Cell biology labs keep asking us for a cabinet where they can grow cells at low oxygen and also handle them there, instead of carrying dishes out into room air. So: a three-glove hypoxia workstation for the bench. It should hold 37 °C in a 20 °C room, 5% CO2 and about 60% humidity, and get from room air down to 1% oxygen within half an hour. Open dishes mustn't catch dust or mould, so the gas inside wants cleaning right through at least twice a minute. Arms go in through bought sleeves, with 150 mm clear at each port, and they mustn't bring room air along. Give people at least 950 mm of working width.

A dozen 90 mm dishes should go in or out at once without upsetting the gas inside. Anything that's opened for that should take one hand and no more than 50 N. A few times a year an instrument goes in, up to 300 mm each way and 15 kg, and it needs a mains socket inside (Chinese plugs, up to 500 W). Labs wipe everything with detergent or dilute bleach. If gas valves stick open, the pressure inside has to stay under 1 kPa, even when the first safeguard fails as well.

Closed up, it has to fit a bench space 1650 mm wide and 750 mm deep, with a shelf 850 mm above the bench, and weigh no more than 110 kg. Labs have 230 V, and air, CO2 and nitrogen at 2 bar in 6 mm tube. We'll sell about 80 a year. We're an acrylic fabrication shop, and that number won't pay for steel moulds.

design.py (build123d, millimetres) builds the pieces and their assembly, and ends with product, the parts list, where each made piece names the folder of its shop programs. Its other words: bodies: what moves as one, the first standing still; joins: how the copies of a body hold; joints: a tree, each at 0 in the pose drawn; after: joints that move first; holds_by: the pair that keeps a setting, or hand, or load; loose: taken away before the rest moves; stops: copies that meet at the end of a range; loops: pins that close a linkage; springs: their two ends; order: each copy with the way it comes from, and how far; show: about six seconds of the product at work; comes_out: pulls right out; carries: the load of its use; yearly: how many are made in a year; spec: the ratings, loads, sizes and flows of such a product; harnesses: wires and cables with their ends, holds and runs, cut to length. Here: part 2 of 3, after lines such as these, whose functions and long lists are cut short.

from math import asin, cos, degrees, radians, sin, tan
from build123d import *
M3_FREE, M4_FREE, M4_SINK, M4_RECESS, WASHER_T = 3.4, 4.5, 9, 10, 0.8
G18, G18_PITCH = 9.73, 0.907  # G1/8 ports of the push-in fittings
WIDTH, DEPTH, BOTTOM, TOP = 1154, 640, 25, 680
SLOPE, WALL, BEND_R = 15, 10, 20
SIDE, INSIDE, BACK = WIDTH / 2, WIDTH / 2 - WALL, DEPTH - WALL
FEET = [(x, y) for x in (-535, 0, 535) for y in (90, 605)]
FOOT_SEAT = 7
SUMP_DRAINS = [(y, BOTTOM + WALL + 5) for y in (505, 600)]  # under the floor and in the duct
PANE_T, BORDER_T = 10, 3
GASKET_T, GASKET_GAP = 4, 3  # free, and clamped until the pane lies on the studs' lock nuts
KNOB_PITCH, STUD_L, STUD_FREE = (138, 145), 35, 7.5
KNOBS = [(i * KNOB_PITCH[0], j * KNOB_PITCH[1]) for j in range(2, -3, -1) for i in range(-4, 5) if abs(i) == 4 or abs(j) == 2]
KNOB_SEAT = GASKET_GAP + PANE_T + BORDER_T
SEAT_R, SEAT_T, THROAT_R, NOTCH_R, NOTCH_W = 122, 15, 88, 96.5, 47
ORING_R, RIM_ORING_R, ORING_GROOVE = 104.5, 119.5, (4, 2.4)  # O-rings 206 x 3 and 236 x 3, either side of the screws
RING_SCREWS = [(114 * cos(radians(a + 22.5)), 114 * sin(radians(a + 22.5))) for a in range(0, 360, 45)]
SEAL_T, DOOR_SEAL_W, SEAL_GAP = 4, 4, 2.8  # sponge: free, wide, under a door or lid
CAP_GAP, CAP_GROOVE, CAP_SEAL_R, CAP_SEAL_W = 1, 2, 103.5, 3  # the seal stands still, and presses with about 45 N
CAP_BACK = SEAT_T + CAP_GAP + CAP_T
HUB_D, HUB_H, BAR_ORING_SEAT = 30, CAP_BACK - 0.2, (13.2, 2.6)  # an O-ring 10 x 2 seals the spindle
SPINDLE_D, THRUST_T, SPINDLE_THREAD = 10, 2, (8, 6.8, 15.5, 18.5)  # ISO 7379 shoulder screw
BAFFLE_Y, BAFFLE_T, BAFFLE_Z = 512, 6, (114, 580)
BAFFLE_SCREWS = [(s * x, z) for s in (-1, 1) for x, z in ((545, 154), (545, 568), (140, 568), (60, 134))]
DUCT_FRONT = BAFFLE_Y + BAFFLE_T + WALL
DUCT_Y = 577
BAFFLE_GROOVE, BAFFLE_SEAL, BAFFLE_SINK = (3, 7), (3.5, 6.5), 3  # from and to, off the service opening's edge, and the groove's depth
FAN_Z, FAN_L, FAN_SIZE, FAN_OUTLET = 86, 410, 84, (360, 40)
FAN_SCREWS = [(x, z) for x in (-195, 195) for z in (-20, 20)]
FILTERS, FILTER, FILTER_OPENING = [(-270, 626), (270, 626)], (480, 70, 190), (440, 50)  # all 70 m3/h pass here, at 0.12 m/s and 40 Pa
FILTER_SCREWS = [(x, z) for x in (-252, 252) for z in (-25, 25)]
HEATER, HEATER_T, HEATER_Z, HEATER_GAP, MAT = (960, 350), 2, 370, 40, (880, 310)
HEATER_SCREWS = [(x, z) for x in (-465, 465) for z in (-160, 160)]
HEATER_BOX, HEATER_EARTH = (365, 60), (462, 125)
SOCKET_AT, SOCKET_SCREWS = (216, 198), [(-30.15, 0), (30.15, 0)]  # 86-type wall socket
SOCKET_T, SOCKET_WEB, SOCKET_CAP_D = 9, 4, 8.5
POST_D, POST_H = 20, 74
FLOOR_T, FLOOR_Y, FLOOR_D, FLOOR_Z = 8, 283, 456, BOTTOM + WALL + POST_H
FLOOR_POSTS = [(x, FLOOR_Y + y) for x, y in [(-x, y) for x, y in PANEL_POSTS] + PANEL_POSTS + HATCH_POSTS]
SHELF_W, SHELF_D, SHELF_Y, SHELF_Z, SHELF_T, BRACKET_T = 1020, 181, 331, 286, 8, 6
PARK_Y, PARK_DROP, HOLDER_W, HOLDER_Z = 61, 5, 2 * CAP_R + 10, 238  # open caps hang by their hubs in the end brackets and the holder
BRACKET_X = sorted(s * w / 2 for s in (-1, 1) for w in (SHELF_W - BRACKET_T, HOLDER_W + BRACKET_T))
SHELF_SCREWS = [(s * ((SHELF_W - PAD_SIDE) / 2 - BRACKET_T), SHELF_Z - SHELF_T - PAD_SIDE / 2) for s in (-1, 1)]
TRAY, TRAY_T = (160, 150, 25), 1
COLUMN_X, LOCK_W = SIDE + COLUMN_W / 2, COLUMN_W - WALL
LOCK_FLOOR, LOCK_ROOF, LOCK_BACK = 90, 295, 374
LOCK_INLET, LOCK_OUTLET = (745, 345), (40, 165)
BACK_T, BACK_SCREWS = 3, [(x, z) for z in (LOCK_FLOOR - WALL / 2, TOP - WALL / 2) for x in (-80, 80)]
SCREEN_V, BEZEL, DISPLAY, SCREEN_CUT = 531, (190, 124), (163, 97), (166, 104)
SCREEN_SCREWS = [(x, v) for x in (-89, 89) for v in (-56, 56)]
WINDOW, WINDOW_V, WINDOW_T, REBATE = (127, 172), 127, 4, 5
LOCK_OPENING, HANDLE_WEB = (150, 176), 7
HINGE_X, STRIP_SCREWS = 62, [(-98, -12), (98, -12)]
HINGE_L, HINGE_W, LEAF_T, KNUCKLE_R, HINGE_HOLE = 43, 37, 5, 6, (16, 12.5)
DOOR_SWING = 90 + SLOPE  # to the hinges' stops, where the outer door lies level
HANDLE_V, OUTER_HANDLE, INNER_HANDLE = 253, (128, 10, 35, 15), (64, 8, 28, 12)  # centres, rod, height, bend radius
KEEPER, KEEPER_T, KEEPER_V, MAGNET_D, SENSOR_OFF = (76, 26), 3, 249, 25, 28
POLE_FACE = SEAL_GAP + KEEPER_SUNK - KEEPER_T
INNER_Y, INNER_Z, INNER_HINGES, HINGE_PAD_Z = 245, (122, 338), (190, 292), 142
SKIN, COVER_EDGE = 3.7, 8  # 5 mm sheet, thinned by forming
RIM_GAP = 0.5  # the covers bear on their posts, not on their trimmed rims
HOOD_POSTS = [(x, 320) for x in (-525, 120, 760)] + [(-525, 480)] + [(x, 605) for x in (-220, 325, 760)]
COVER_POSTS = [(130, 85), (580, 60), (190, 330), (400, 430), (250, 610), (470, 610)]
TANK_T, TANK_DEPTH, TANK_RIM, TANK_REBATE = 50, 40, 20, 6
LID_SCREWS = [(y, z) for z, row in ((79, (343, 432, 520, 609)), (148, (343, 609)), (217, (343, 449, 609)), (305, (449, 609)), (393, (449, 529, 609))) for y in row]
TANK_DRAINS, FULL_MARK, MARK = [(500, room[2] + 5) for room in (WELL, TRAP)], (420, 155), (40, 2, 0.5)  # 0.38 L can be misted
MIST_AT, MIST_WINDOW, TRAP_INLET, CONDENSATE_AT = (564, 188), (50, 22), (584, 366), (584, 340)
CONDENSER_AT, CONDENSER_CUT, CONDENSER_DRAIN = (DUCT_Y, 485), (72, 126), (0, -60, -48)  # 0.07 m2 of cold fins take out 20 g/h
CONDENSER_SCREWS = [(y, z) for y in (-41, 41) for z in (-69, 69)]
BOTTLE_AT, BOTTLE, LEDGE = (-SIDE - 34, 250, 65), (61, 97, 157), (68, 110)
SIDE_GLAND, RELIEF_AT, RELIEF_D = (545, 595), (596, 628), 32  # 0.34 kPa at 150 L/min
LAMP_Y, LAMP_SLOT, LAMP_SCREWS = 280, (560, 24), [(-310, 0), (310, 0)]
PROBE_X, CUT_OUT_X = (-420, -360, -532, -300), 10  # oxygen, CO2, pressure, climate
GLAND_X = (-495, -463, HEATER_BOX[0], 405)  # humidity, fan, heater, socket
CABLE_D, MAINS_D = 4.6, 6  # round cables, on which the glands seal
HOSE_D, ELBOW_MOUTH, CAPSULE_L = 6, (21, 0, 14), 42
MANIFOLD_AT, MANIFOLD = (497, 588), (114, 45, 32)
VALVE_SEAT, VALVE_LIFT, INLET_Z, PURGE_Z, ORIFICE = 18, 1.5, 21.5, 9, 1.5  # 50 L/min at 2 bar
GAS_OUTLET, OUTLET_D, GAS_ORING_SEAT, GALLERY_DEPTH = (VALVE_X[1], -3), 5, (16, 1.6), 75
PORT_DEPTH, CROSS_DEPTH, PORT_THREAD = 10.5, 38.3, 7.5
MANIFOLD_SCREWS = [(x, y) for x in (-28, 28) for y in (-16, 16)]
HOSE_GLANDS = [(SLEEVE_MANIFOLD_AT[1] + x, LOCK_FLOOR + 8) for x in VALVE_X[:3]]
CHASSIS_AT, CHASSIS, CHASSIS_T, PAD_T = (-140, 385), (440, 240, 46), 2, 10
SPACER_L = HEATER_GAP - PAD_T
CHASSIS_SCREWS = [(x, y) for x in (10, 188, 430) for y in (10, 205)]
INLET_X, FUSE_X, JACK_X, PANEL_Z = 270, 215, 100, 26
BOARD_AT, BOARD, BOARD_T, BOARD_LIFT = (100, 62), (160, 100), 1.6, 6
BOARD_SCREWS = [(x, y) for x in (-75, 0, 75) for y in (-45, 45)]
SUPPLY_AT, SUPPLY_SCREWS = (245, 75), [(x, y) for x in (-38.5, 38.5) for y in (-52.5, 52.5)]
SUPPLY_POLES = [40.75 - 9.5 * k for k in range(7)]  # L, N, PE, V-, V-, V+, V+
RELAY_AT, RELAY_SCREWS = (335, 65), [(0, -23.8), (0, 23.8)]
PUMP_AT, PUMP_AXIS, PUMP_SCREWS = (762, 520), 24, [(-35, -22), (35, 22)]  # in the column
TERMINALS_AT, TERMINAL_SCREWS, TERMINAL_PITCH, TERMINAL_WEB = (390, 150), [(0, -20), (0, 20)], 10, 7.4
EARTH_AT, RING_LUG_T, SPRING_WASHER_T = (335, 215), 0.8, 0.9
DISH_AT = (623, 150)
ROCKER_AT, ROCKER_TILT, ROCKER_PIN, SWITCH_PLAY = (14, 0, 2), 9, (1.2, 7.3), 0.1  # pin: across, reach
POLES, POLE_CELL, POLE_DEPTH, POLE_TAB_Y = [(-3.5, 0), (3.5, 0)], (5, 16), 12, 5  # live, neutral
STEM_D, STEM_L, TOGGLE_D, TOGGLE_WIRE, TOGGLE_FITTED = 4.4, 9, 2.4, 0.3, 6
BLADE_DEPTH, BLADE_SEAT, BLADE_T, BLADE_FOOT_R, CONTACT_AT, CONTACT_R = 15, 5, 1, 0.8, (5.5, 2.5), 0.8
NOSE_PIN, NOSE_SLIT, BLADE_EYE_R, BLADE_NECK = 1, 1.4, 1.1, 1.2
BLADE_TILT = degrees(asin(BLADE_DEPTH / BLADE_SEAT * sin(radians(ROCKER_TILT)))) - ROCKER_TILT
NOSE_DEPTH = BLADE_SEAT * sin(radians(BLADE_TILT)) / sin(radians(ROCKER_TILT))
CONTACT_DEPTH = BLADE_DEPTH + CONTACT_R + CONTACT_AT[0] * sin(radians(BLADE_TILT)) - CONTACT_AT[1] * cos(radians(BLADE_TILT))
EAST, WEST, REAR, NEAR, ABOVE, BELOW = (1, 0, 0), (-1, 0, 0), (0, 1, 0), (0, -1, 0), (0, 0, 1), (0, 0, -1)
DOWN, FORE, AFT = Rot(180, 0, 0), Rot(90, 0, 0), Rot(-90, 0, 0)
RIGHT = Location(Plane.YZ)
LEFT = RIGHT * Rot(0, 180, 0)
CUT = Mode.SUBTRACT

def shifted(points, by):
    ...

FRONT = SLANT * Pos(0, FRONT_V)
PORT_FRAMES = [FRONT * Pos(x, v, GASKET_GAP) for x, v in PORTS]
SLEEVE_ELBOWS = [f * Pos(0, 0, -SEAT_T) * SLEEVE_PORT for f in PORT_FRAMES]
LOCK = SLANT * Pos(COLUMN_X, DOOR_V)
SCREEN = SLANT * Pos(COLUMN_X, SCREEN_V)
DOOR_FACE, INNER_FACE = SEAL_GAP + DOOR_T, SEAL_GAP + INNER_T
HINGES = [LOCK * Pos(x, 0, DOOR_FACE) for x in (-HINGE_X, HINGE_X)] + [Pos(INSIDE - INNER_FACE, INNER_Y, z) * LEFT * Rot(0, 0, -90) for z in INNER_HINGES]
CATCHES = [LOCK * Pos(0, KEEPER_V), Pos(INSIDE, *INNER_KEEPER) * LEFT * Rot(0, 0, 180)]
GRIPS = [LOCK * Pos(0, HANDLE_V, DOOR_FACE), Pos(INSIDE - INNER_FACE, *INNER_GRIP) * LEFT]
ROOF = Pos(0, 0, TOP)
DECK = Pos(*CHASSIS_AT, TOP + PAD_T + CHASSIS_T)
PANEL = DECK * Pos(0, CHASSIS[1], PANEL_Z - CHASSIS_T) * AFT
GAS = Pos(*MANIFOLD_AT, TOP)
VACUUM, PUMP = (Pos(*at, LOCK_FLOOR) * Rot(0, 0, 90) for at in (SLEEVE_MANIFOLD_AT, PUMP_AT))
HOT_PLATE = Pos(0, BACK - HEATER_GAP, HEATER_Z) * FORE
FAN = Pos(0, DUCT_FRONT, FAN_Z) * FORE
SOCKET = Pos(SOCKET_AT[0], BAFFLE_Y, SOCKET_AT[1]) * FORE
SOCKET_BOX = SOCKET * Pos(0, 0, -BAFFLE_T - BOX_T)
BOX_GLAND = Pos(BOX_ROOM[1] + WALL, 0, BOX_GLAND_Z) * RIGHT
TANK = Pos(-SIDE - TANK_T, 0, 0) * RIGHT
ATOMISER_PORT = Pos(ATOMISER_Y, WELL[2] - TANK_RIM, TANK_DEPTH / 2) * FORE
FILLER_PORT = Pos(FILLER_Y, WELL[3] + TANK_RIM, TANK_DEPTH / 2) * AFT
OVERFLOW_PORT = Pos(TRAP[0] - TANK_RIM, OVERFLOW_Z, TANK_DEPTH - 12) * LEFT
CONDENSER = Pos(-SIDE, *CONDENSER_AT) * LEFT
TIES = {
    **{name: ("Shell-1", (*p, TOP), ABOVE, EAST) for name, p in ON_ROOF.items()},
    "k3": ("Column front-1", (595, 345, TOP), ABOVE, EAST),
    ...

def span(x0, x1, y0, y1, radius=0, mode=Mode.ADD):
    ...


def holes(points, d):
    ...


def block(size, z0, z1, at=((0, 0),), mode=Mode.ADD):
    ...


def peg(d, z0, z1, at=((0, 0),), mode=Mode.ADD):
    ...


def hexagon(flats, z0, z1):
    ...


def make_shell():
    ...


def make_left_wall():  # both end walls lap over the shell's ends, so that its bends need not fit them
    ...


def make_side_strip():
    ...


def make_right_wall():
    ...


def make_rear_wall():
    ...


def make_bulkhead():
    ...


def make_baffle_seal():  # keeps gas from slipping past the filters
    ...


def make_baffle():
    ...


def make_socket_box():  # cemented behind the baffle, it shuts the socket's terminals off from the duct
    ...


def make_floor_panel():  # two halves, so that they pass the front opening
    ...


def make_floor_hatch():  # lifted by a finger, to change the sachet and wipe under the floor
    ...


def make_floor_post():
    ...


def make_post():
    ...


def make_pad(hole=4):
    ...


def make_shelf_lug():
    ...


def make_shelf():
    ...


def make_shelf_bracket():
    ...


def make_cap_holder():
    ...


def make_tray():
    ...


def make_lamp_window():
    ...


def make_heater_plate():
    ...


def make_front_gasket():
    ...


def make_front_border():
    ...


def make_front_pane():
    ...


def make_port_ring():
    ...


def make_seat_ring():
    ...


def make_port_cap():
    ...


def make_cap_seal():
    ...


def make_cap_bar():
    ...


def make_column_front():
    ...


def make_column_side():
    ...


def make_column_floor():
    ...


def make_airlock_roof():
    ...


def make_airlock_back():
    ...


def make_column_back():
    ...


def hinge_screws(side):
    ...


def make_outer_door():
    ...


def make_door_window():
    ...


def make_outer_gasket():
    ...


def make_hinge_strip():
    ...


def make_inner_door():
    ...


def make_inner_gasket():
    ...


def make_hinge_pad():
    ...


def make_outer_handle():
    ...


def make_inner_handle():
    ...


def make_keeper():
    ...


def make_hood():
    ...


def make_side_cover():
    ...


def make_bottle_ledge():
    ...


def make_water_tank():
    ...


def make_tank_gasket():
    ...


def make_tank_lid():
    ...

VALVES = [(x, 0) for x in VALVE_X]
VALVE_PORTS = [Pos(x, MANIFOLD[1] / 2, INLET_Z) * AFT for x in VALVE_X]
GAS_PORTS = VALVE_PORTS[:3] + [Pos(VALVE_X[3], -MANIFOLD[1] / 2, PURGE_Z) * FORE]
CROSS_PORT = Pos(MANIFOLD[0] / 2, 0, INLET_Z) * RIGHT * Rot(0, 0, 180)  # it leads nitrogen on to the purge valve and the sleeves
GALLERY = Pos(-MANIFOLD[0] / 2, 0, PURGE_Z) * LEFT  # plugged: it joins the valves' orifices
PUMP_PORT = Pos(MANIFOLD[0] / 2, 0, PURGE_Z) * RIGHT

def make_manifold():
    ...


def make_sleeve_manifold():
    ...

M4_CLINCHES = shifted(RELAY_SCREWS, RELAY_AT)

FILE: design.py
def make_chassis():
    length, depth, height = CHASSIS
    with BuildPart() as chassis:
        with BuildSketch(Plane.YZ) as section:
            span(0, depth, 0, height)
            fillet(section.vertices().sort_by_distance((depth, 0))[0], 2 * CHASSIS_T)
            span(-depth, depth - CHASSIS_T, CHASSIS_T, 2 * height, CHASSIS_T, CUT)
        extrude(amount=length)
        peg(M4_FREE, 0, CHASSIS_T, CHASSIS_SCREWS, CUT)
        peg(M3_FREE, 0, CHASSIS_T, shifted(SUPPLY_SCREWS, SUPPLY_AT), CUT)
        peg(4.2, 0, CHASSIS_T, shifted(BOARD_SCREWS, BOARD_AT) + shifted(TERMINAL_SCREWS, TERMINALS_AT), CUT)  # M3 clinch parts
        peg(5.4, 0, CHASSIS_T, M4_CLINCHES, CUT)
        peg(4, 0, CHASSIS_T, [EARTH_AT], CUT)
        peg(36, 0, CHASSIS_T, [(CUT_OUT_X - CHASSIS_AT[0], DUCT_Y - CHASSIS_AT[1])], CUT)
        with Locations(Pos(0, depth, PANEL_Z) * AFT):
            block((47.5, 27.5), -CHASSIS_T, 0, [(INLET_X, 0)], CUT)  # IEC C14 inlet with switch and fuse
            peg(12.2, -CHASSIS_T, 0, [(FUSE_X, 0)], CUT)
            peg(8.2, -CHASSIS_T, 0, [(JACK_X, 0)], CUT)
    return chassis.part


def make_control_board():
    with BuildPart() as board:
        with BuildSketch():
            Rectangle(*BOARD)
            holes(BOARD_SCREWS, 3.2)
        extrude(amount=BOARD_T)
    return board.part


# Bought parts
def make_screw(kind, d, length):
    head_d, head_h = {"button": (1.9 * d if d < 6 else 10.5, 0.55 * d), "cap": (1.75 * d, d), "sunk": (2.24 * d, 0)}[kind]
    with BuildPart() as screw:
        peg(d, -length, 0)
        if head_h:
            peg(head_d, 0, head_h)
            fillet(screw.edges().sort_by(Axis.Z)[-1], (0.45 if kind == "button" else 0.1) * d)
        else:
            Cone(d / 2, head_d / 2, (head_d - d) / 2, align=(Align.CENTER, Align.CENTER, Align.MAX))
        add(hexagon(0.65 * d, head_h - 0.4 * d, head_h), mode=CUT)
    return screw.part


def make_nut(d, flats, height):
    with BuildPart() as nut:
        add(hexagon(flats, 0, height))
        peg(d, 0, height, mode=CUT)
    return nut.part


def make_round(*steps, flats=None, bore=None):
    """A round bought part from its steps (diameter, from, to), with a hexagon and a bore given likewise."""
    with BuildPart() as part:
        for step in steps:
            peg(*step)
        if flats:
            add(hexagon(*flats))
        if bore:
            peg(*bore, mode=CUT)
    return part.part


def make_knob():
    with BuildPart() as knob:
        with BuildSketch(Plane.XY.offset(8)) as star:
            Circle(14)
            with PolarLocations(16, 7, start_angle=-90):
                Circle(4.4, mode=CUT)
            fillet(star.vertices().filter_by(lambda v: abs(v.Y) > 0.01), 1.5)
        extrude(amount=10)
        with Locations((0, 0, -12)):
            Sphere(30, rotation=(0, 90, 0), mode=Mode.INTERSECT)
        peg(16, 0, 8)
        peg(6, 0, 11, mode=CUT)
    return knob.part


def make_foot():
    with BuildPart() as foot:
        Cone(16, 19, BOTTOM, align=(Align.CENTER, Align.CENTER, Align.MIN))
        fillet(foot.edges().sort_by(Axis.Z)[0], 2.3)
        peg(6.4, 0, BOTTOM, mode=CUT)
        peg(13, 0, BOTTOM - FOOT_SEAT, mode=CUT)
    return foot.part


def hinge_leaf(side):
    with BuildPart() as leaf:
        with BuildSketch():
            span(-HINGE_L / 2, HINGE_L / 2, *sorted((side * (KNUCKLE_R + 0.3), side * HINGE_W / 2)), 1.5)
        extrude(amount=LEAF_T)
        with Locations(*[(*p, LEAF_T) for p in hinge_screws(side)]):
            CounterSinkHole(M4_FREE / 2, M4_SINK / 2, counter_sink_angle=90)
    return leaf.part


def make_hinge_base():
    with BuildPart() as base:
        add(hinge_leaf(-1))
        block((21, HINGE_W / 2), 0, 10, [(0, -HINGE_W / 4)])
        with Locations(Pos(0, 0, KNUCKLE_R) * RIGHT):
            peg(2 * KNUCKLE_R, -10.5, 10.5)
            peg(6.04, -10.5, 10.5, mode=CUT)
    return base.part


def make_hinge_leaf():
    with BuildPart() as leaf:
        add(hinge_leaf(1))
        block((10.5, 7.8), 0, LEAF_T, [(-16, 3.9), (16, 3.9)])
        with Locations(Pos(0, 0, KNUCKLE_R) * RIGHT):
            peg(2 * KNUCKLE_R, -HINGE_L / 2, -10.75)
            peg(2 * KNUCKLE_R, 10.75, HINGE_L / 2)
            peg(6, -11, 11)
        with Locations(Pos(0, 0, KNUCKLE_R) * Rot(-DOOR_SWING, 0, 0)):  # heels that stop on the base
            block((10.5, 8), LEAF_T - KNUCKLE_R, 3, [(-16.1, -4), (16.1, -4)])
    return leaf.part


def make_screen():
    with BuildPart() as screen:
        with BuildSketch():
            RectangleRounded(*BEZEL, 3)
        extrude(amount=6)
        block([s - 4 for s in SCREEN_CUT], -28, 0)
        block(DISPLAY, 4, 6, mode=CUT)
        peg(3, 0, 5, SCREEN_SCREWS, CUT)
    return screen.part


def make_slab(size, height):
    with BuildPart() as slab:
        block(size, 0, height)
    return slab.part


def make_socket():
    with BuildPart() as socket:
        with BuildSketch():
            RectangleRounded(86, 86, 4)
        extrude(amount=SOCKET_T)
        fillet(socket.edges().group_by(Axis.Z)[-1], 2)
        block((42, 50), -24, 0)
        peg(M4_FREE, 0, SOCKET_WEB, SOCKET_SCREWS, CUT)
        peg(SOCKET_CAP_D, SOCKET_WEB, SOCKET_T, SOCKET_SCREWS, CUT)
        peg(5.5, -10, SOCKET_T, [(-8.5, 17), (8.5, 17)], CUT)  # GB 1002: two poles above, three below
        with Locations((-6.35, 17), (6.35, 17), (0, -7), Pos(-6.85, -19) * Rot(0, 0, 30), Pos(6.85, -19) * Rot(0, 0, -30)):
            block((2.5, 8), -10, SOCKET_T, mode=CUT)
    return socket.part


def make_fan():
    with BuildPart() as fan:
        block((FAN_L, FAN_SIZE), -FAN_SIZE, 0)
        block(FAN_OUTLET, -FAN_SIZE / 2, 0, mode=CUT)
        block((FAN_OUTLET[0], FAN_SIZE), -70, -14, [(0, FAN_SIZE / 2)], CUT)
        peg(4, -12, 0, FAN_SCREWS, CUT)
        with Locations(Pos(0, 0, -FAN_SIZE / 2) * RIGHT):
            peg(68, -FAN_OUTLET[0] / 2, FAN_OUTLET[0] / 2, mode=CUT)
            peg(50, -FAN_L / 2 - 40, -FAN_L / 2)
            with PolarLocations(26, 12):
                Box(8, 1, FAN_OUTLET[0], rotation=(0, 0, 30))
    return fan.part


def make_heater_mat():
    with BuildPart() as mat:
        block(MAT, 0, 1.5)
        block((40, 40), 0, 20, [HEATER_BOX])
    return mat.part


def make_filter():  # gas enters the pleats from below, and leaves through the flange
    width, height, depth = FILTER
    with BuildPart() as cassette:
        block((width, height), 0, depth)
        block((width + 40, height), 0, 3)
        block((width - 20, 8), 10, depth - 10, [(0, -height / 2)], CUT)
        block(FILTER_OPENING, 0, 4, mode=CUT)
        peg(M4_FREE, 0, 3, FILTER_SCREWS, CUT)
    return cassette.part


def make_condenser():
    with BuildPart() as condenser:
        block((96, 150), 0, 4)
        block((72, 120), 0, 56)  # heat sink and fan
        peg(66, 46, 56, mode=CUT)
        block((66, 92), -14, 0, [(0, 12)])  # cold plate and fins
        block((1.5, 92), -55, 0, [(x, 12) for x in range(-28, 29, 7)])
        block((66, 10), -58, 0, [(0, -43)])  # drip tray
        block((62, 8), -56, -2, [(0, -42)], CUT)
        with Locations(Pos(*CONDENSER_DRAIN) * AFT):
            peg(10, 0, 12)
            peg(4.5, 0, 14, mode=CUT)
        peg(M4_FREE, 0, 4, CONDENSER_SCREWS, CUT)
    return condenser.part


def make_bottle():
    shoulder = BOTTLE[2] - 37
    with BuildPart() as bottle:
        block(BOTTLE[:2], 0, shoulder)
        fillet(bottle.edges(), 8)
        peg(48, shoulder, BOTTLE[2] - 10)
        peg(10, shoulder, BOTTLE[2])
        block([s - 8 for s in BOTTLE[:2]], 4, shoulder - 4, mode=CUT)
        peg(4.5, shoulder - 4, BOTTLE[2], [(0, 0), (0, 14)], CUT)
    return bottle.part


def make_elbow():
    reach, _, height = ELBOW_MOUTH
    with BuildPart() as elbow:
        add(make_round((6, -5, 0), (11, 0, height + 6), flats=(12, 0, 4)))
        with Locations(Pos(0, 0, height) * RIGHT):
            peg(10.5, 0, reach)
            peg(4.5, -2, reach, mode=CUT)
        peg(3, -5, height, mode=CUT)
    return elbow.part


def make_shoulder_screw(length):
    with BuildPart() as screw:
        add(make_round((16, 0, 7), (SPINDLE_D, -length, 0), (SPINDLE_THREAD[0], -length - 13, 0)))
        add(hexagon(5, 3, 7), mode=CUT)
    return screw.part


def make_lamp():
    with BuildPart() as lamp:
        block((596, 36), 0, 16)
        block((636, 36), 0, 3)
        peg(M4_FREE, 0, 3, LAMP_SCREWS, CUT)
    return lamp.part


def make_supply():
    with BuildPart() as supply:
        block((97, 112), 0, 30, [(0, -8.5)])
        block((97, 129), 0, 3)
        block((68, 15), 0, 17, [(SUPPLY_POLES[3], 55)])
        peg(3, 0, 2.5, SUPPLY_SCREWS, CUT)
        block((76, 4), 28, 30, [(0, y) for y in range(-52, 40, 8)], CUT)
    return supply.part


def make_relay():
    with BuildPart() as relay:
        block((45, 60), 0, 23)
        block((10, 13), 3, 23, RELAY_SCREWS, CUT)
        peg(M4_FREE, 0, 3, RELAY_SCREWS, CUT)
    return relay.part


def make_pump():
    with BuildPart() as pump:
        block((84, 56), 0, 3)
        block((34, 34), 0, 44, [(20, 0)])
        with Locations(Pos(0, 0, PUMP_AXIS) * RIGHT):
            peg(32, -42, 3)
            peg(12, 37, 60)
            peg(36, 44, 50)
        peg(M4_FREE, 0, 3, PUMP_SCREWS, CUT)
    return pump.part


def make_terminals():
    with BuildPart() as strip:
        block((19, 59), 0, 15.5)
        peg(3.2, 0, TERMINAL_WEB, TERMINAL_SCREWS, CUT)
        peg(6.4, TERMINAL_WEB, 15.5, TERMINAL_SCREWS, CUT)
        peg(4.8, 13, 15.5, [(x, (k - 2.5) * TERMINAL_PITCH) for x in (-4.8, 4.8) for k in range(6)], CUT)
    return strip.part


def make_inlet():
    pin_d, pin_reach, slot = (s + SWITCH_PLAY for s in (*ROCKER_PIN, BLADE_T))
    with BuildPart() as inlet:
        block((51.5, 31), 0, 3)
        block((47.1, 27.1), -24, 0)
        block((16.6, 24.6), -13.5, 3, [(-13.5, 0)], CUT)
        block((4, 2), -13.5, 1.5, [(-15.5, -7), (-15.5, 7), (-11.5, 0)])
        block((13, 19.2), -2.4, 3, [ROCKER_AT[:2]], CUT)  # its floor takes a hard push on the rocker
        with Locations(ROCKER_AT):
            block(POLE_CELL, -POLE_DEPTH, 0, POLES, CUT)
            block((slot, POLE_CELL[1]), -CONTACT_DEPTH, 0, POLES, CUT)
            with Locations(*[Pos(*p, SWITCH_PLAY / 2 - BLADE_DEPTH) * RIGHT for p in POLES]):
                peg(2 * BLADE_FOOT_R + SWITCH_PLAY, -slot / 2, slot / 2, mode=CUT)
            with Locations(RIGHT):
                peg(pin_d, -pin_reach, pin_reach, mode=CUT)
        with BuildSketch(Plane.YZ):  # snaps that spring out behind the panel
            Polygon((-14.3, -CHASSIS_T - 0.1), (-13.5, -9), (13.5, -9), (14.3, -CHASSIS_T - 0.1), align=None)
        extrude(amount=4, both=True)
    return inlet.part


def make_rocker():
    pin_d, pin_reach = ROCKER_PIN
    with BuildPart() as rocker:
        with BuildSketch(Plane.YZ):
            Polygon((-8.2, -3), (8.2, -3), (8.8, 3.2), (0, 1.8), (-8.8, 3.2), align=None)
        extrude(amount=6.3, both=True)
        with Locations(RIGHT):
            peg(pin_d, -pin_reach, pin_reach)
        peg(STEM_D, -STEM_L, 0, POLES)
        peg(TOGGLE_D + 2 * SWITCH_PLAY, -STEM_L, 0, POLES, CUT)
    return rocker.part


def make_switch_plunger():  # its forked nose straddles the blade
    d, slit = TOGGLE_D + SWITCH_PLAY, BLADE_T + SWITCH_PLAY
    with BuildPart() as plunger:
        peg(d, -NOSE_PIN, NOSE_DEPTH - TOGGLE_FITTED)
        block((slit, d), -NOSE_PIN, NOSE_SLIT, mode=CUT)
        with Locations(RIGHT):
            peg(NOSE_PIN, -slit / 2, slit / 2)
    return plunger.part


def make_contact_blade():  # it rocks on its foot, and the plunger's pin snaps into its eye
    y, z = CONTACT_AT
    with BuildPart() as blade:
        with BuildSketch(Plane.YZ):
            Circle(BLADE_FOOT_R)
            span(-BLADE_NECK / 2, BLADE_NECK / 2, 0, BLADE_SEAT)
            span(-y, y, z, z + CONTACT_R)
            with Locations((-y, z), (y, z)):
                Circle(CONTACT_R)
            with Locations((0, BLADE_SEAT)):
                Circle(BLADE_EYE_R)
                Rectangle(NOSE_PIN - SWITCH_PLAY, BLADE_EYE_R, align=(Align.CENTER, Align.MIN), mode=CUT)
                holes([(0, SWITCH_PLAY / 2)], NOSE_PIN + SWITCH_PLAY)
        extrude(amount=BLADE_T / 2, both=True)
    return blade.part


def make_tie_mount():
    with BuildPart() as mount:
        block((20, 20), 0, 1.5)
        block((9, 8), 0, 5)
        block((5, 8), 1.5, 3.5, mode=CUT)
    return mount.part


def on(frame, points, z=0):
    return [frame * Pos(x, y, z) for x, y in points]


ROCKER = PANEL * Pos(INLET_X, 0) * Pos(*ROCKER_AT)
ROCKER_OFF = ROCKER * Rot(-ROCKER_TILT, 0, 0)
VALVE_FRAMES = on(GAS, VALVES, MANIFOLD[2]) + on(VACUUM, VALVES, MANIFOLD[2])
PURGE_FITTING = Pos(*LOCK_INLET, LOCK_ROOF + WALL + CAPSULE_L)

if __name__ == "__main__":
    m3x4, m3x6, m3x12, m3x14 = (make_screw("button", 3, n) for n in (4, 6, 12, 14))
    m4x8, m4x10, m4x12, m4x16, m4x20, m4x25 = (make_screw("button", 4, n) for n in (8, 10, 12, 16, 20, 25))
    sunk14, sunk35 = (make_screw("sunk", 4, n) for n in (14, 35))
    stud, foot_screw, manifold_screw = make_screw("button", 6, STUD_L), make_screw("button", 6, 16), make_screw("cap", 4, 40)
    post, pad, knob, foot, floor, bracket = make_post(), make_pad(), make_knob(), make_foot(), make_floor_panel(), make_shelf_bracket()
    ring, seat, cap, bar, cap_seal = make_port_ring(), make_seat_ring(), make_port_cap(), make_cap_bar(), make_cap_seal()
    base, leaf, keeper, cassette, mount = make_hinge_base(), make_hinge_leaf(), make_keeper(), make_filter(), make_tie_mount()
    adjuster = make_round((8, 10, 11.5), bore=(3, 10.5, 11.5))
    port_oring, rim_oring, bar_oring = Torus(ORING_R, 1.5), Torus(RIM_ORING_R, 1.5), Torus((SPINDLE_D + BAR_ORING_SEAT[0]) / 4, 1)
    washer, lug, floor_post = make_round((9, 0, WASHER_T), bore=(4.3, 0, WASHER_T)), make_shelf_lug(), make_floor_post()
    spindle, thrust_washer = make_shoulder_screw(CAP_BACK + THRUST_T), make_round((20, 0, THRUST_T), bore=(10.5, 0, THRUST_T))
    stud_nut, elbow, socket_cap = make_nut(6, 10, GASKET_GAP), make_elbow(), make_round((SOCKET_CAP_D, -2, 0))
    drain = make_round((G18, -6, 0), (12, 0, 17), flats=(13, 0, 5), bore=(8, 6, 17))
    magnet, door_sensor = make_round((MAGNET_D, -29, 0)), make_round((8, -30, 0))
    probe = make_round((20, -WALL, 0), (16, -55, 0), (24, 0, 30), flats=(27, 0, 8))
    gland, mains_gland, hose_gland = (make_round((12, -8, 22), (16.8, 5.5, 17), flats=(15, 0, 3.5), bore=(d, -8, 22)) for d in (CABLE_D, MAINS_D, HOSE_D))
    fitting = make_round((G18, -6, 0), (11.8, 0, 16.5), (10, 0, 19), flats=(13, 0, 5), bore=(4.5, -6, 19))
    relief = make_round((RELIEF_D, -9, 0), (40, 0, 40), flats=(41, 0, 8), bore=(25, -9, 30))
    valve = make_round((12, -6, 0), (24, 0, 34), bore=(7.1, -6, 12 + VALVE_LIFT))
    plunger = make_round((7, VALVE_SEAT - MANIFOLD[2], 12))
    capsule = make_round((G18, -8, 0), (62, 12, 24), (15, 24, CAPSULE_L), flats=(15, 0, 12), bore=(5, -8, CAPSULE_L))
    capsule -= make_round((G18, CAPSULE_L - PORT_THREAD, CAPSULE_L))
    clinch3, clinch4 = make_round((4.2, -0.9, 0), (6.3, 0, 1.5), bore=(3, -1, 2)), make_round((5.4, -0.9, 0), (7.9, 0, 2), bore=(4, -1, 2))
    standoff, spacer = make_round((4.2, 0, 8), bore=(3, 0, 8)), make_round((4, -8, 0), flats=(10, 0, SPACER_L), bore=(4, SPACER_L - 10, SPACER_L))
    earth_stud, earth_nut = make_round((4, 0, 12)), make_nut(4, 7, 3.2)
    earth_washer = make_round((7.6, 0, SPRING_WASHER_T), bore=(4.1, 0, SPRING_WASHER_T))
    earths = [DECK * Pos(*EARTH_AT, -CHASSIS_T), HOT_PLATE * Pos(*HEATER_EARTH)]
    lug_tops = [p * Pos(0, 0, CHASSIS_T + RING_LUG_T * lugs) for p, lugs in zip(earths, (2, 1))]
    handle_seats = [f * Pos(s * h[0] / 2, 0, -HANDLE_WEB) * DOWN for f, h in zip(GRIPS, (OUTER_HANDLE, INNER_HANDLE)) for s in (-1, 1)]
    switch_spring = make_round((TOGGLE_D, 0, TOGGLE_FITTED), bore=(TOGGLE_D - 2 * TOGGLE_WIRE, 0, TOGGLE_FITTED))
    switch_plunger, blade = make_switch_plunger(), make_contact_blade()
    duct = Pos(0, DUCT_FRONT, 0) * FORE
    assembly = Compound(children=[
        Pos() * make_shell(),  # Shell-1
        Pos(-SIDE, 0, 0) * RIGHT * make_left_wall(),  # Left wall-1
        Pos(-INSIDE, 0, 0) * RIGHT * make_side_strip(),  # Side strip-1
        Pos(INSIDE, 0, 0) * RIGHT * make_right_wall(),  # Right wall-1
        Pos(0, DEPTH, 0) * FORE * make_rear_wall(),  # Rear wall-1
        duct * make_bulkhead(),  # Bulkhead-1
        duct * Pos(0, 0, WALL - BAFFLE_SINK) * make_baffle_seal(),  # Baffle seal-1
        duct * Pos(0, 0, WALL) * make_baffle(),  # Baffle-1
        SOCKET_BOX * make_socket_box(),  # Socket box-1
        *[p * m4x12 for p in on(SOCKET, SOCKET_SCREWS, SOCKET_WEB)],  # Socket screw
        *[p * socket_cap for p in on(SOCKET, SOCKET_SCREWS, SOCKET_T)],  # Screw cover
        *[p * m4x16 for p in on(duct, BAFFLE_SCREWS, WALL + BAFFLE_T)],  # Baffle screw
        SOCKET * make_socket(),  # Socket-1
        *[Pos(*p) * foot for p in FEET],  # Foot
        *[Pos(*p, BOTTOM - FOOT_SEAT) * DOWN * foot_screw for p in FEET],  # Foot screw
        *[Pos(*p, BOTTOM + WALL) * floor_post for p in FLOOR_POSTS],  # Floor post
        *[Pos(*p, TOP) * post for p in HOOD_POSTS],  # Hood post
        *[Pos(-SIDE, *p) * LEFT * post for p in COVER_POSTS],  # Cover post
        *[Pos(0, FLOOR_Y, FLOOR_Z) * Rot(0, 0, turn) * floor for turn in (180, 0)],  # Floor panel
        Pos(0, FLOOR_Y, FLOOR_Z) * make_floor_hatch(),  # Floor hatch-1
        Pos(0, SHELF_Y, SHELF_Z - SHELF_T) * make_shelf(),  # Shelf-1
        *[Pos(x - BRACKET_T / 2, SHELF_Y, FLOOR_Z + FLOOR_T) * RIGHT * bracket for x in BRACKET_X],  # Shelf bracket
        Pos(0, SHELF_Y, HOLDER_Z) * make_cap_holder(),  # Cap holder-1
        *[p * pad for p in on(duct, SHELF_SCREWS)],  # Baffle pad
        *[p * lug for p in on(duct, SHELF_SCREWS, WALL + BAFFLE_T)],  # Shelf lug
        *[p * m4x25 for p in on(duct, SHELF_SCREWS, WALL + BAFFLE_T + PAD_T)],  # Shelf screw
        Pos(TRAY[1] / 2, FLOOR_Y, BOTTOM + WALL) * Rot(0, 0, 90) * make_tray(),  # Tray-1
        Pos(0, FLOOR_Y, BOTTOM + WALL + TRAY_T) * make_slab((140, 150), 30),  # Carbon sachet-1
        FAN * make_fan(),  # Fan-1
        *[p * m4x20 for p in on(FAN, FAN_SCREWS, WALL)],  # Fan screw
        *[p * cassette for p in on(duct, FILTERS, WALL)],  # HEPA filter
        *[p * m4x12 for f in on(duct, FILTERS, WALL) for p in on(f, FILTER_SCREWS, 3)],  # Filter screw
        HOT_PLATE * make_heater_plate(),  # Heater plate-1
        HOT_PLATE * Pos(0, 0, HEATER_T) * make_heater_mat(),  # Heater mat-1
        *[p * pad for p in on(HOT_PLATE, HEATER_SCREWS, -HEATER_GAP)],  # Heater pad
        *[p * spacer for p in on(HOT_PLATE, HEATER_SCREWS, -SPACER_L)],  # Spacer
        *[p * m4x10 for p in on(HOT_PLATE, HEATER_SCREWS, HEATER_T)],  # Plate screw

        Pos(0, LAMP_Y, TOP - WALL - WINDOW_T) * make_lamp_window(),  # Lamp window-1
        Pos(0, LAMP_Y, TOP) * make_lamp(),  # Lamp-1
        *[p * m4x12 for p in on(Pos(0, LAMP_Y, TOP), LAMP_SCREWS, 3)],  # Lamp screw
        *[p * DOWN * stud for p in on(FRONT, KNOBS, -WALL)],  # Stud
        *[p * stud_nut for p in on(FRONT, KNOBS)],  # Stud nut
        FRONT * make_front_gasket(),  # Front gasket-1
        FRONT * Pos(0, 0, GASKET_GAP) * make_front_pane(),  # Front pane-1
        FRONT * Pos(0, 0, GASKET_GAP + PANE_T) * make_front_border(),  # Front border-1
        *[p * knob for p in on(FRONT, KNOBS, KNOB_SEAT)],  # Star knob
        *[f * Pos(0, 0, PANE_T) * ring for f in PORT_FRAMES],  # Port ring
        *[f * Pos(0, 0, -SEAT_T) * seat for f in PORT_FRAMES],  # Seat ring
        *[f * Pos(0, 0, -ORING_GROOVE[1] / 2) * port_oring for f in PORT_FRAMES],  # Port O-ring
        *[f * Pos(0, 0, PANE_T + ORING_GROOVE[1] / 2) * port_oring for f in PORT_FRAMES],  # Port O-ring
        *[f * Pos(0, 0, PANE_T + ORING_GROOVE[1] / 2) * rim_oring for f in PORT_FRAMES],  # Rim O-ring
        *[p * DOWN * sunk35 for f in PORT_FRAMES for p in on(f, RING_SCREWS, -SEAT_T)],  # Ring screw
        *[f * elbow for f in SLEEVE_ELBOWS],  # Sleeve elbow
        *[f * Pos(0, 0, -CAP_BACK) * cap for f in PORT_FRAMES],  # Port cap
        *[f * Pos(0, 0, -SEAT_T - CAP_GAP - CAP_GROOVE) * cap_seal for f in PORT_FRAMES],  # Cap seal
        *[f * Pos(0, 0, HUB_H - CAP_BACK - BAR_ORING_SEAT[1] / 2) * bar_oring for f in PORT_FRAMES],  # Bar O-ring
        *[f * bar for f in PORT_FRAMES],  # Cap bar
        *[f * Pos(0, 0, -CAP_BACK - THRUST_T) * thrust_washer for f in PORT_FRAMES],  # Thrust washer
        *[f * Pos(0, 0, -CAP_BACK - THRUST_T) * DOWN * spindle for f in PORT_FRAMES],  # Bar screw
        Pos(COLUMN_X, 0, 0) * make_column_front(),  # Column front-1
        Pos(SIDE + LOCK_W, 0, 0) * RIGHT * make_column_side(),  # Column side-1
        Pos(SIDE, 0, 0) * make_column_floor(),  # Column floor-1
        Pos(SIDE, 0, 0) * make_airlock_roof(),  # Airlock roof-1
        Pos(SIDE, LOCK_BACK + WALL, LOCK_FLOOR) * FORE * make_airlock_back(),  # Airlock back-1
        Pos(COLUMN_X, DEPTH + BACK_T, 0) * FORE * make_column_back(),  # Column back-1
        *[Pos(COLUMN_X + x, DEPTH + BACK_T, z) * AFT * m4x12 for x, z in BACK_SCREWS],  # Back screw
        SCREEN * make_screen(),  # Touch screen-1
        SCREEN * Pos(0, 0, 4) * make_slab(DISPLAY, 1.5),  # Display-1
        *[p * DOWN * m3x14 for p in on(SCREEN, SCREEN_SCREWS, -WALL)],  # Screen screw
        LOCK * Pos(0, 0, SEAL_GAP) * make_outer_door(),  # Outer door-1
        LOCK * Pos(0, WINDOW_V, SEAL_GAP) * make_door_window(),  # Door window-1
        LOCK * Pos(0, WINDOW_V) * make_outer_gasket(),  # Outer gasket-1
        LOCK * make_hinge_strip(),  # Hinge strip-1
        *[p * m4x20 for p in on(LOCK, STRIP_SCREWS, DOOR_FACE)],  # Strip screw
        GRIPS[0] * make_outer_handle(),  # Outer handle-1
        Pos(INSIDE - INNER_FACE, 0, 0) * RIGHT * make_inner_door(),  # Inner door-1
        Pos(INSIDE - SEAL_T, 0, 0) * RIGHT * make_inner_gasket(),  # Inner gasket-1
        Pos(INSIDE - INNER_FACE, INNER_Y, 0) * RIGHT * make_hinge_pad(),  # Hinge pad-1
        GRIPS[1] * make_inner_handle(),  # Inner handle-1
        *[p * washer for p in handle_seats],  # Sealing washer
        *[p * Pos(0, 0, WASHER_T) * m4x16 for p in handle_seats],  # Handle screw
        *[f * base for f in HINGES],  # Hinge base
        *[f * leaf for f in HINGES],  # Hinge leaf
        *[f * Pos(0, -HINGE_HOLE[1]) * adjuster for f in HINGES],  # Hinge adjuster
        *[p * sunk14 for f in HINGES for p in on(f, hinge_screws(-1), LEAF_T)],  # Base screw
        *[p * sunk14 for f in HINGES for p in on(f, hinge_screws(1), LEAF_T)],  # Leaf screw
        *[f * Pos(0, 0, POLE_FACE) * keeper for f in CATCHES],  # Keeper
        *[f * Pos(0, 0, POLE_FACE) * magnet for f in CATCHES],  # Door magnet
        *[f * Pos(SENSOR_OFF, 0, POLE_FACE - 1) * door_sensor for f in CATCHES],  # Door sensor
        Pos(*LOCK_INLET, LOCK_ROOF + WALL) * capsule,  # Purge filter-1
        PURGE_FITTING * fitting,  # Purge fitting-1
        Pos(SIDE + LOCK_OUTLET[0], LOCK_BACK + WALL, LOCK_FLOOR + LOCK_OUTLET[1]) * AFT * relief,  # Check valve-1
        Pos(*DISH_AT, LOCK_FLOOR) * make_round((88, 0, 14), bore=(86, 1, 14)),  # Dish-1
        ROOF * Pos(0, 0, RIM_GAP) * make_hood(),  # Hood-1
        *[p * sunk14 for p in on(ROOF, HOOD_POSTS, POST_H + SKIN)],  # Hood screw
        Pos(-SIDE - RIM_GAP, 0, 0) * LEFT * make_side_cover(),  # Side cover-1
        *[Pos(-SIDE - POST_H - SKIN, *p) * LEFT * sunk14 for p in COVER_POSTS],  # Cover screw
        TANK * make_water_tank(),  # Water tank-1
        TANK * Pos(0, 0, SEAL_GAP - SEAL_T) * make_tank_gasket(),  # Tank gasket-1
        TANK * Pos(0, 0, -WALL) * make_tank_lid(),  # Tank lid-1
        *[p * DOWN * m4x20 for p in on(TANK, LID_SCREWS, -WALL)],  # Lid screw
        *[p * DOWN * drain for p in on(TANK, TANK_DRAINS, -WALL)],  # Drain coupling
        *[Pos(SIDE, *p) * RIGHT * drain for p in SUMP_DRAINS],  # Drain coupling
        TANK * ATOMISER_PORT * make_round((18, -TANK_RIM - 2, 0), (20, -10, 0), (40, 0, 24)),  # Atomiser-1
        TANK * FILLER_PORT * make_round((20, -10, 0), (30, 0, 16)),  # Filler plug-1
        TANK * OVERFLOW_PORT * fitting,  # Overflow fitting-1
        Pos(*BOTTLE_AT) * Pos(0, 0, -WALL) * make_bottle_ledge(),  # Bottle ledge-1
        Pos(*BOTTLE_AT) * make_bottle(),  # Waste bottle-1
        CONDENSER * make_condenser(),  # Condenser-1
        *[p * m4x12 for p in on(CONDENSER, CONDENSER_SCREWS, 4)],  # Condenser screw
        Pos(-INSIDE, *CONDENSATE_AT) * RIGHT * fitting,  # Condensate fitting-1
        Pos(-SIDE, *RELIEF_AT) * LEFT * relief,  # Relief valve-1
        *[Pos(x, DUCT_Y, TOP) * mains_gland for x in GLAND_X[2:]],  # Mains gland
        SOCKET_BOX * BOX_GLAND * mains_gland,  # Mains gland
        *[Pos(INSIDE, *p) * LEFT * hose_gland for p in HOSE_GLANDS],  # Hose gland
        *[Pos(x, DUCT_Y, TOP) * gland for x in GLAND_X[:2]],  # Gland
        Pos(-SIDE, *SIDE_GLAND) * LEFT * gland,  # Gland
        Pos(PROBE_X[0], DUCT_Y, TOP) * probe,  # Oxygen sensor-1
        Pos(PROBE_X[1], DUCT_Y, TOP) * probe,  # CO2 sensor-1
        Pos(PROBE_X[2], DUCT_Y, TOP) * probe,  # Pressure sensor-1
        Pos(PROBE_X[3], DUCT_Y, TOP) * probe,  # Climate sensor-1
        Pos(CUT_OUT_X, DUCT_Y, TOP) * probe,  # Overheat cut-out-1
        GAS * make_manifold(),  # Manifold-1
        VACUUM * make_sleeve_manifold(),  # Sleeve manifold-1
        *[p * manifold_screw for f in (GAS, VACUUM) for p in on(f, MANIFOLD_SCREWS, MANIFOLD[2])],  # Manifold screw
        *[p * valve for p in VALVE_FRAMES],  # Gas valve
        *[p * plunger for p in VALVE_FRAMES],  # Valve plunger
        GAS * Pos(*GAS_OUTLET, -WALL) * DOWN * capsule,  # Inlet filter-1
        GAS * Pos(*GAS_OUTLET, GAS_ORING_SEAT[1] / 2) * Torus(7, 1),  # Gas O-ring-1
        *[GAS * p * fitting for p in GAS_PORTS],  # Gas fitting
        *[VACUUM * p * fitting for p in (*VALVE_PORTS, PUMP_PORT)],  # Sleeve fitting
        GAS * CROSS_PORT * elbow,  # Nitrogen elbow-1
        *[f * GALLERY * make_round((G18, -6, 0), (14, 0, 3), bore=(5, -2, 3)) for f in (GAS, VACUUM)],  # Gallery plug
        *[p * pad for p in on(DECK, CHASSIS_SCREWS, -CHASSIS_T - PAD_T)],  # Chassis pad
        DECK * Pos(0, 0, -CHASSIS_T) * make_chassis(),  # Chassis-1
        *[p * m4x10 for p in on(DECK, CHASSIS_SCREWS)],  # Chassis screw
        *[p * standoff for p in on(DECK * Pos(*BOARD_AT), BOARD_SCREWS, -CHASSIS_T)],  # Standoff
        DECK * Pos(*BOARD_AT, BOARD_LIFT) * make_control_board(),  # Control board-1
        *[p * m3x6 for p in on(DECK * Pos(*BOARD_AT), BOARD_SCREWS, BOARD_LIFT + BOARD_T)],  # Board screw
        DECK * Pos(*SUPPLY_AT) * make_supply(),  # Power supply-1
        *[p * DOWN * m3x4 for p in on(DECK * Pos(*SUPPLY_AT), SUPPLY_SCREWS, -CHASSIS_T)],  # Supply screw
        DECK * Pos(*RELAY_AT) * make_relay(),  # Relay-1
        PUMP * make_pump(),  # Vacuum pump-1
        *[p * m4x12 for p in on(PUMP, PUMP_SCREWS, 3)],  # Pump screw
        *[p * DOWN * clinch4 for p in on(DECK, M4_CLINCHES, -CHASSIS_T)],  # Clinch nut M4
        *[p * m4x8 for p in on(DECK, M4_CLINCHES, 3)],  # Unit screw
        DECK * Pos(*TERMINALS_AT) * make_terminals(),  # Terminal strip-1
        *[p * DOWN * clinch3 for p in on(DECK * Pos(*TERMINALS_AT), TERMINAL_SCREWS, -CHASSIS_T)],  # Clinch nut M3
        *[p * m3x12 for p in on(DECK * Pos(*TERMINALS_AT), TERMINAL_SCREWS, TERMINAL_WEB)],  # Terminal screw
        *[p * earth_stud for p in earths],  # Earth stud
        *[p * earth_washer for p in lug_tops],  # Earth washer
        *[p * Pos(0, 0, SPRING_WASHER_T) * earth_nut for p in lug_tops],  # Earth nut
        PANEL * Pos(INLET_X, 0) * make_inlet(),  # Mains inlet-1
        ROCKER_OFF * make_rocker(),  # Rocker-1
        *[p * switch_spring for p in on(ROCKER_OFF, POLES, -TOGGLE_FITTED)],  # Switch spring
        *[p * switch_plunger for p in on(ROCKER_OFF, POLES, -NOSE_DEPTH)],  # Switch plunger
        *[p * Rot(BLADE_TILT, 0, 0) * blade for p in on(ROCKER, POLES, -BLADE_DEPTH)],  # Contact blade
        PANEL * Pos(FUSE_X, 0) * make_round((12, -12, 0), (10.5, -32, 0), (16, 0, 8)),  # Socket fuse-1
        PANEL * Pos(FUSE_X, 0, -CHASSIS_T) * DOWN * make_nut(12, 15, 4),  # Fuse nut-1
        PANEL * Pos(JACK_X, 0) * make_round((6.5, -13, 0), (8, -8, 0), (10, 0, 2), bore=(5.6, -8, 2)),  # Pedal jack-1
        PANEL * Pos(JACK_X, 0, -CHASSIS_T) * DOWN * make_nut(8, 13, 4),  # Jack nut-1
        *[Plane(at, x_dir=along, z_dir=facing) * mount for host, at, facing, along in TIES.values()],  # Tie mount
    ])


def copies(name, count, first=1):
    return [f"{name}-{k}" for k in range(first, first + count)]


def made(material, finish, *names, folder=None):
    return {n: {"folder": folder or n.lower().replace(" ", "_"), "material": material, "finish": finish} for n in names}


def standard(size, *names, grade=304):
    return {n: {"bought": size, "finish": "stainless steel", "material": f"stainless steel {grade}"} for n in names}


def unit(name, material, finish, grams, threads=()):
    return {"bought": name, "material": material, "finish": finish, "grams": grams, "threads": list(threads)}


def thread(male, d, pitch, z0, z1, at=((0, 0),)):
    return [{"male": male, "d": d, "pitch": pitch, "from": [x, y, z0], "to": [x, y, z1]} for x, y in at]


def put(names, *moves):
    """A step of assembly; each move is a way and a length, from the piece's place outward."""
    names = [names] if isinstance(names, str) else names
    return {"put": names, "path": [[c * length for c in way] for way, length in moves]} if moves else {"put": names}


def joined(kind, host, *others):
    return [[other, host, kind] for other in others]


def paired(kind, first, second, count):
    return [[a, b, kind] for a, b in zip(copies(first, count), copies(second, count))]


THROUGH_FRONT, INTO_COLUMN = (NEAR, 700), [(ABOVE, 90), (REAR, 300)]
WHITE, BLACK = "#f1f1ee plastic", "#1c1d22 plastic"
HINGE = "stainless adjustable torque hinge 43 x 37, 0.9 N m, with a stop at 105 degrees"
VALVE = "cartridge solenoid valve 2/2, shut by its spring, M12 x 1 with sealing ring, 24 V 2.5 W"
INLET = ("IEC inlet C14 with two-pole switch and fuse T6.3 A, snap-in, 2 mm; "
         f"at each pole a compression spring, wire {TOGGLE_WIRE}, outer {TOGGLE_D}, free length 8, 8 active coils, 1.1 N/mm")
TOUCH = "touch screen 7 inch with serial port, 24 V 5 W"
FITTING = unit("push-in fitting G1/8 for 6 mm tube, with sealing ring", "stainless steel 316", "stainless steel", 14, thread(True, G18, G18_PITCH, 0, -6))
ELBOW = unit("push-in swivel elbow M6 for 6 mm tube, with sealing ring", "PP", BLACK, 6, thread(True, 6, 1, 0, -5))
RELIEF = unit("check valve M32 x 1.5, bore 25, opens at 0.3 kPa, with sealing ring", "PP", WHITE, 35, thread(True, RELIEF_D, 1.5, 0, -9))
CAPSULE = unit("gas filter capsule, PTFE membrane 50, 0.2 micron, 3 bar, G1/8 with sealing ring", "PP", WHITE, 20,
               thread(True, G18, G18_PITCH, 0, -8) + thread(False, G18, G18_PITCH, CAPSULE_L, CAPSULE_L - PORT_THREAD))
M20 = thread(True, 20, 1.5, 0, -WALL)
KNOB_TURN = 360 * (STUD_L - WALL - KNOB_SEAT)
CAP_PUSH, FRONT_PULL, DISH_LIFT = 45, 60, 50
DOORS = ("outer door", "inner door")
MOUNT = dict(zip(TIES, copies("Tie mount", len(TIES))))

PIECES = {
    **made("acrylic", WHITE, "Shell", "Left wall", "Right wall", "Rear wall", "Bulkhead", "Baffle", "Floor panel", "Shelf", "Shelf bracket", "Shelf lug",
           "Column front", "Column side", "Column floor", "Column back", "Airlock roof", "Airlock back", "Outer door", "Hinge strip", "Hinge pad",
           "Side strip", "Floor post", "Floor hatch", "Cap holder", "Socket box", "Bottle ledge"),
    **made("acrylic", WHITE, "Hood post", "Cover post", folder="post"),
    **made("acrylic", WHITE, "Chassis pad", "Heater pad", "Baffle pad", folder="pad"),
    **made("acrylic", "#dededa plastic", "Front border"),
    **made("acrylic", "clear", "Front pane", "Door window", "Inner door", "Lamp window", "Water tank", "Tank lid"),
    **made("foam", "white foam", "Front gasket", "Outer gasket", "Inner gasket", "Tank gasket", "Baffle seal"),  # closed-cell EPDM, about 25 kPa when shut, self-adhesive
    **made("foam", "black foam", "Cap seal"),
    **made("ABS", BLACK, "Port ring", "Port cap", "Cap bar"),
    **made("PVDF", WHITE, "Seat ring"),
    **made("ABS V0", WHITE, "Hood", "Side cover"),
    **made("stainless steel 304", "black paint", "Outer handle"),
    **made("stainless steel 316", "stainless steel", "Inner handle", "Tray"),
    **made("stainless steel 430", "white paint", "Keeper"),
    **made("aluminium 5052-H32", "aluminium", "Chassis", "Heater plate"),
    **made("aluminium 6061-T6", "aluminium", "Manifold", "Sleeve manifold"),
    **made("FR4", "green", "Control board"),
    **standard("ISO7380 M3x4", "Supply screw"),  # deeper than 2 mm they could touch live parts
    **standard("ISO7380 M3x6", "Board screw"),
    **standard("ISO7380 M3x14", "Screen screw"),
    **standard("ISO7380 M3x12", "Terminal screw"),
    **standard("ISO7380 M4x8", "Unit screw"),  # with a locking patch
    **standard("ISO7380 M4x10", "Plate screw", "Chassis screw"),
    **standard("ISO7380 M4x12", "Socket screw", "Filter screw", "Lamp screw", "Back screw", "Condenser screw", "Pump screw"),
    **standard("ISO7380 M4x16", "Baffle screw", "Handle screw", grade=316),  # A4 where the workspace is wiped
    **standard("ISO7380 M4x20", "Fan screw", "Strip screw", "Lid screw"),  # the fan's and the pump's come with a locking patch
    **standard("ISO7380 M4x25", "Shelf screw", grade=316),
    **standard("ISO7380 M6x16", "Foot screw"),
    **standard(f"ISO7380 M6x{STUD_L}", "Stud", grade=316),
    **standard("ISO10642 M4x14", "Hood screw", "Cover screw"),
    **standard("ISO10642 M4x14", "Base screw", "Leaf screw", grade=316),
    **standard("ISO10642 M4x35", "Ring screw", grade=316),
    **standard("ISO4762 M4x40", "Manifold screw"),
    **standard("ISO4032 M4", "Earth nut"),
    **standard("ISO4035 M6", "Stud nut"),
    **standard("ISO4035 M8x1", "Jack nut"),
    **standard("STUD M4x12", "Earth stud"),
    **standard("STANDOFF M3x8", "Standoff"),
    **standard("CLINCH M3", "Clinch nut M3"),
    **standard("CLINCH M4", "Clinch nut M4"),
    "Port O-ring": {"bought": "ORING 206x3", "material": "rubber EPDM"},
    "Rim O-ring": {"bought": "ORING 236x3", "material": "rubber EPDM"},
    "Bar O-ring": {"bought": "ORING 10x2", "material": "rubber EPDM"},
    "Sealing washer": unit("PVDF washer M4, 9 x 0.8", "PVDF", WHITE, 0.07),
    "Thrust washer": unit("PVDF washer M10, 20 x 2", "PVDF", WHITE, 0.8),
    "Gas O-ring": {"bought": "ORING 12x2", "material": "rubber EPDM"},
    "Gland": {"bought": "GLAND M12"}, "Mains gland": {"bought": "GLAND M12"}, "Hose gland": {"bought": "GLAND M12"},
    "Pedal jack": {"bought": "JACK 5.5x2.1"},
    "Bar screw": unit("shoulder screw ISO 7379 10 x 25, M8, with locking patch", "stainless steel 316", "stainless steel", 30, thread(True, 8, 1.25, -25, -38)),
    "Earth washer": unit("spring lock washer M4 DIN 127 B", "stainless steel 304", "stainless steel", 0.2),
    "Screw cover": unit("push-in screw cover 8.5", "PC V0", "#e6e6de plastic", 0.1),
    "Star knob": unit("star knob 28 with M6 brass bush", "PP", BLACK, 8, thread(False, 6, 1, 0, 11)),
    "Foot": unit("instrument bumper, 38 across and 25 high, for M6", "rubber", "black rubber", 28),
    "Hinge base": unit(HINGE, "stainless steel 316", "stainless steel", 45),
    "Hinge leaf": unit(HINGE, "stainless steel 316", "stainless steel", 46),
    "Hinge adjuster": unit(HINGE, "stainless steel 316", "stainless steel", 0.5),
    "Touch screen": unit(TOUCH, "PC-ABS V0", "black plastic", 380, thread(False, 3, 0.5, 0, 5, SCREEN_SCREWS)),
    "Display": unit(TOUCH, "glass", "#b4d2ee plastic", 60),
    "Socket": unit("five-hole wall socket, 86 type, 250 V 10 A", "PC V0", "#e6e6de plastic", 90),
    "Fan": unit("cross-flow fan 60 x 360, coated for damp air, 70 m3/h at 50 Pa, 24 V 15 W", "aluminium", "black paint", 850, thread(False, 4, 0.7, 0, -12, FAN_SCREWS)),
    "Heater mat": unit("self-adhesive heating mat 230 V 350 W with thermostat 85 C, thermal fuse 100 C and moulded-on cable, IP65", "silicone", "#c8551e rubber", 600),
    "Spacer": unit("insulating spacer M4 x 30, male and female metal ends, 150 C", "PBT-GF30", BLACK, 6,
                   thread(True, 4, 0.7, 0, -8) + thread(False, 4, 0.7, SPACER_L, SPACER_L - 10)),
    "HEPA filter": unit("HEPA H14 filter cassette 480 x 190 x 70 with side outlet and gasket", "PP", WHITE, 900),
    "Carbon sachet": unit("activated carbon sachet 150 x 140", "felt", "dark grey felt", 300),
    "Lamp": unit("LED lamp bar 600, 24 V 10 W", "aluminium", "white plastic", 240),
    "Door magnet": unit("permanent holding magnet 25 x 29, 140 N, released by its coil, 24 V 6 W", "stainless steel 430", "nickel", 95),
    "Door sensor": unit("inductive sensor M8 x 30, two-wire, 24 V", "stainless steel 304", "stainless steel", 12, thread(True, 8, 1, 0, -30)),
    "Oxygen sensor": unit("oxygen sensor 0 to 25%, M20 with sealing ring, 5 V", "PP", "dark grey plastic", 45, M20),
    "CO2 sensor": unit("infrared CO2 sensor 0 to 20%, M20 with sealing ring, 5 V", "PP", "dark grey plastic", 45, M20),
    "Pressure sensor": unit("pressure sensor 0 to 1 kPa, M20 with sealing ring, 5 V", "PP", "dark grey plastic", 45, M20),
    "Climate sensor": unit("temperature and humidity sensor, M20 with sealing ring, 5 V", "PP", "dark grey plastic", 45, M20),
    "Overheat cut-out": unit("thermal cut-out 60 C, reset by hand, 230 V 10 A, M20 with sealing ring", "stainless steel 316", "stainless steel", 60, M20),
    "Atomiser": unit("ultrasonic atomiser with dry cut-off and potted leads, M20 with sealing ring, 24 V 12 W", "stainless steel 316", "stainless steel", 90, M20),
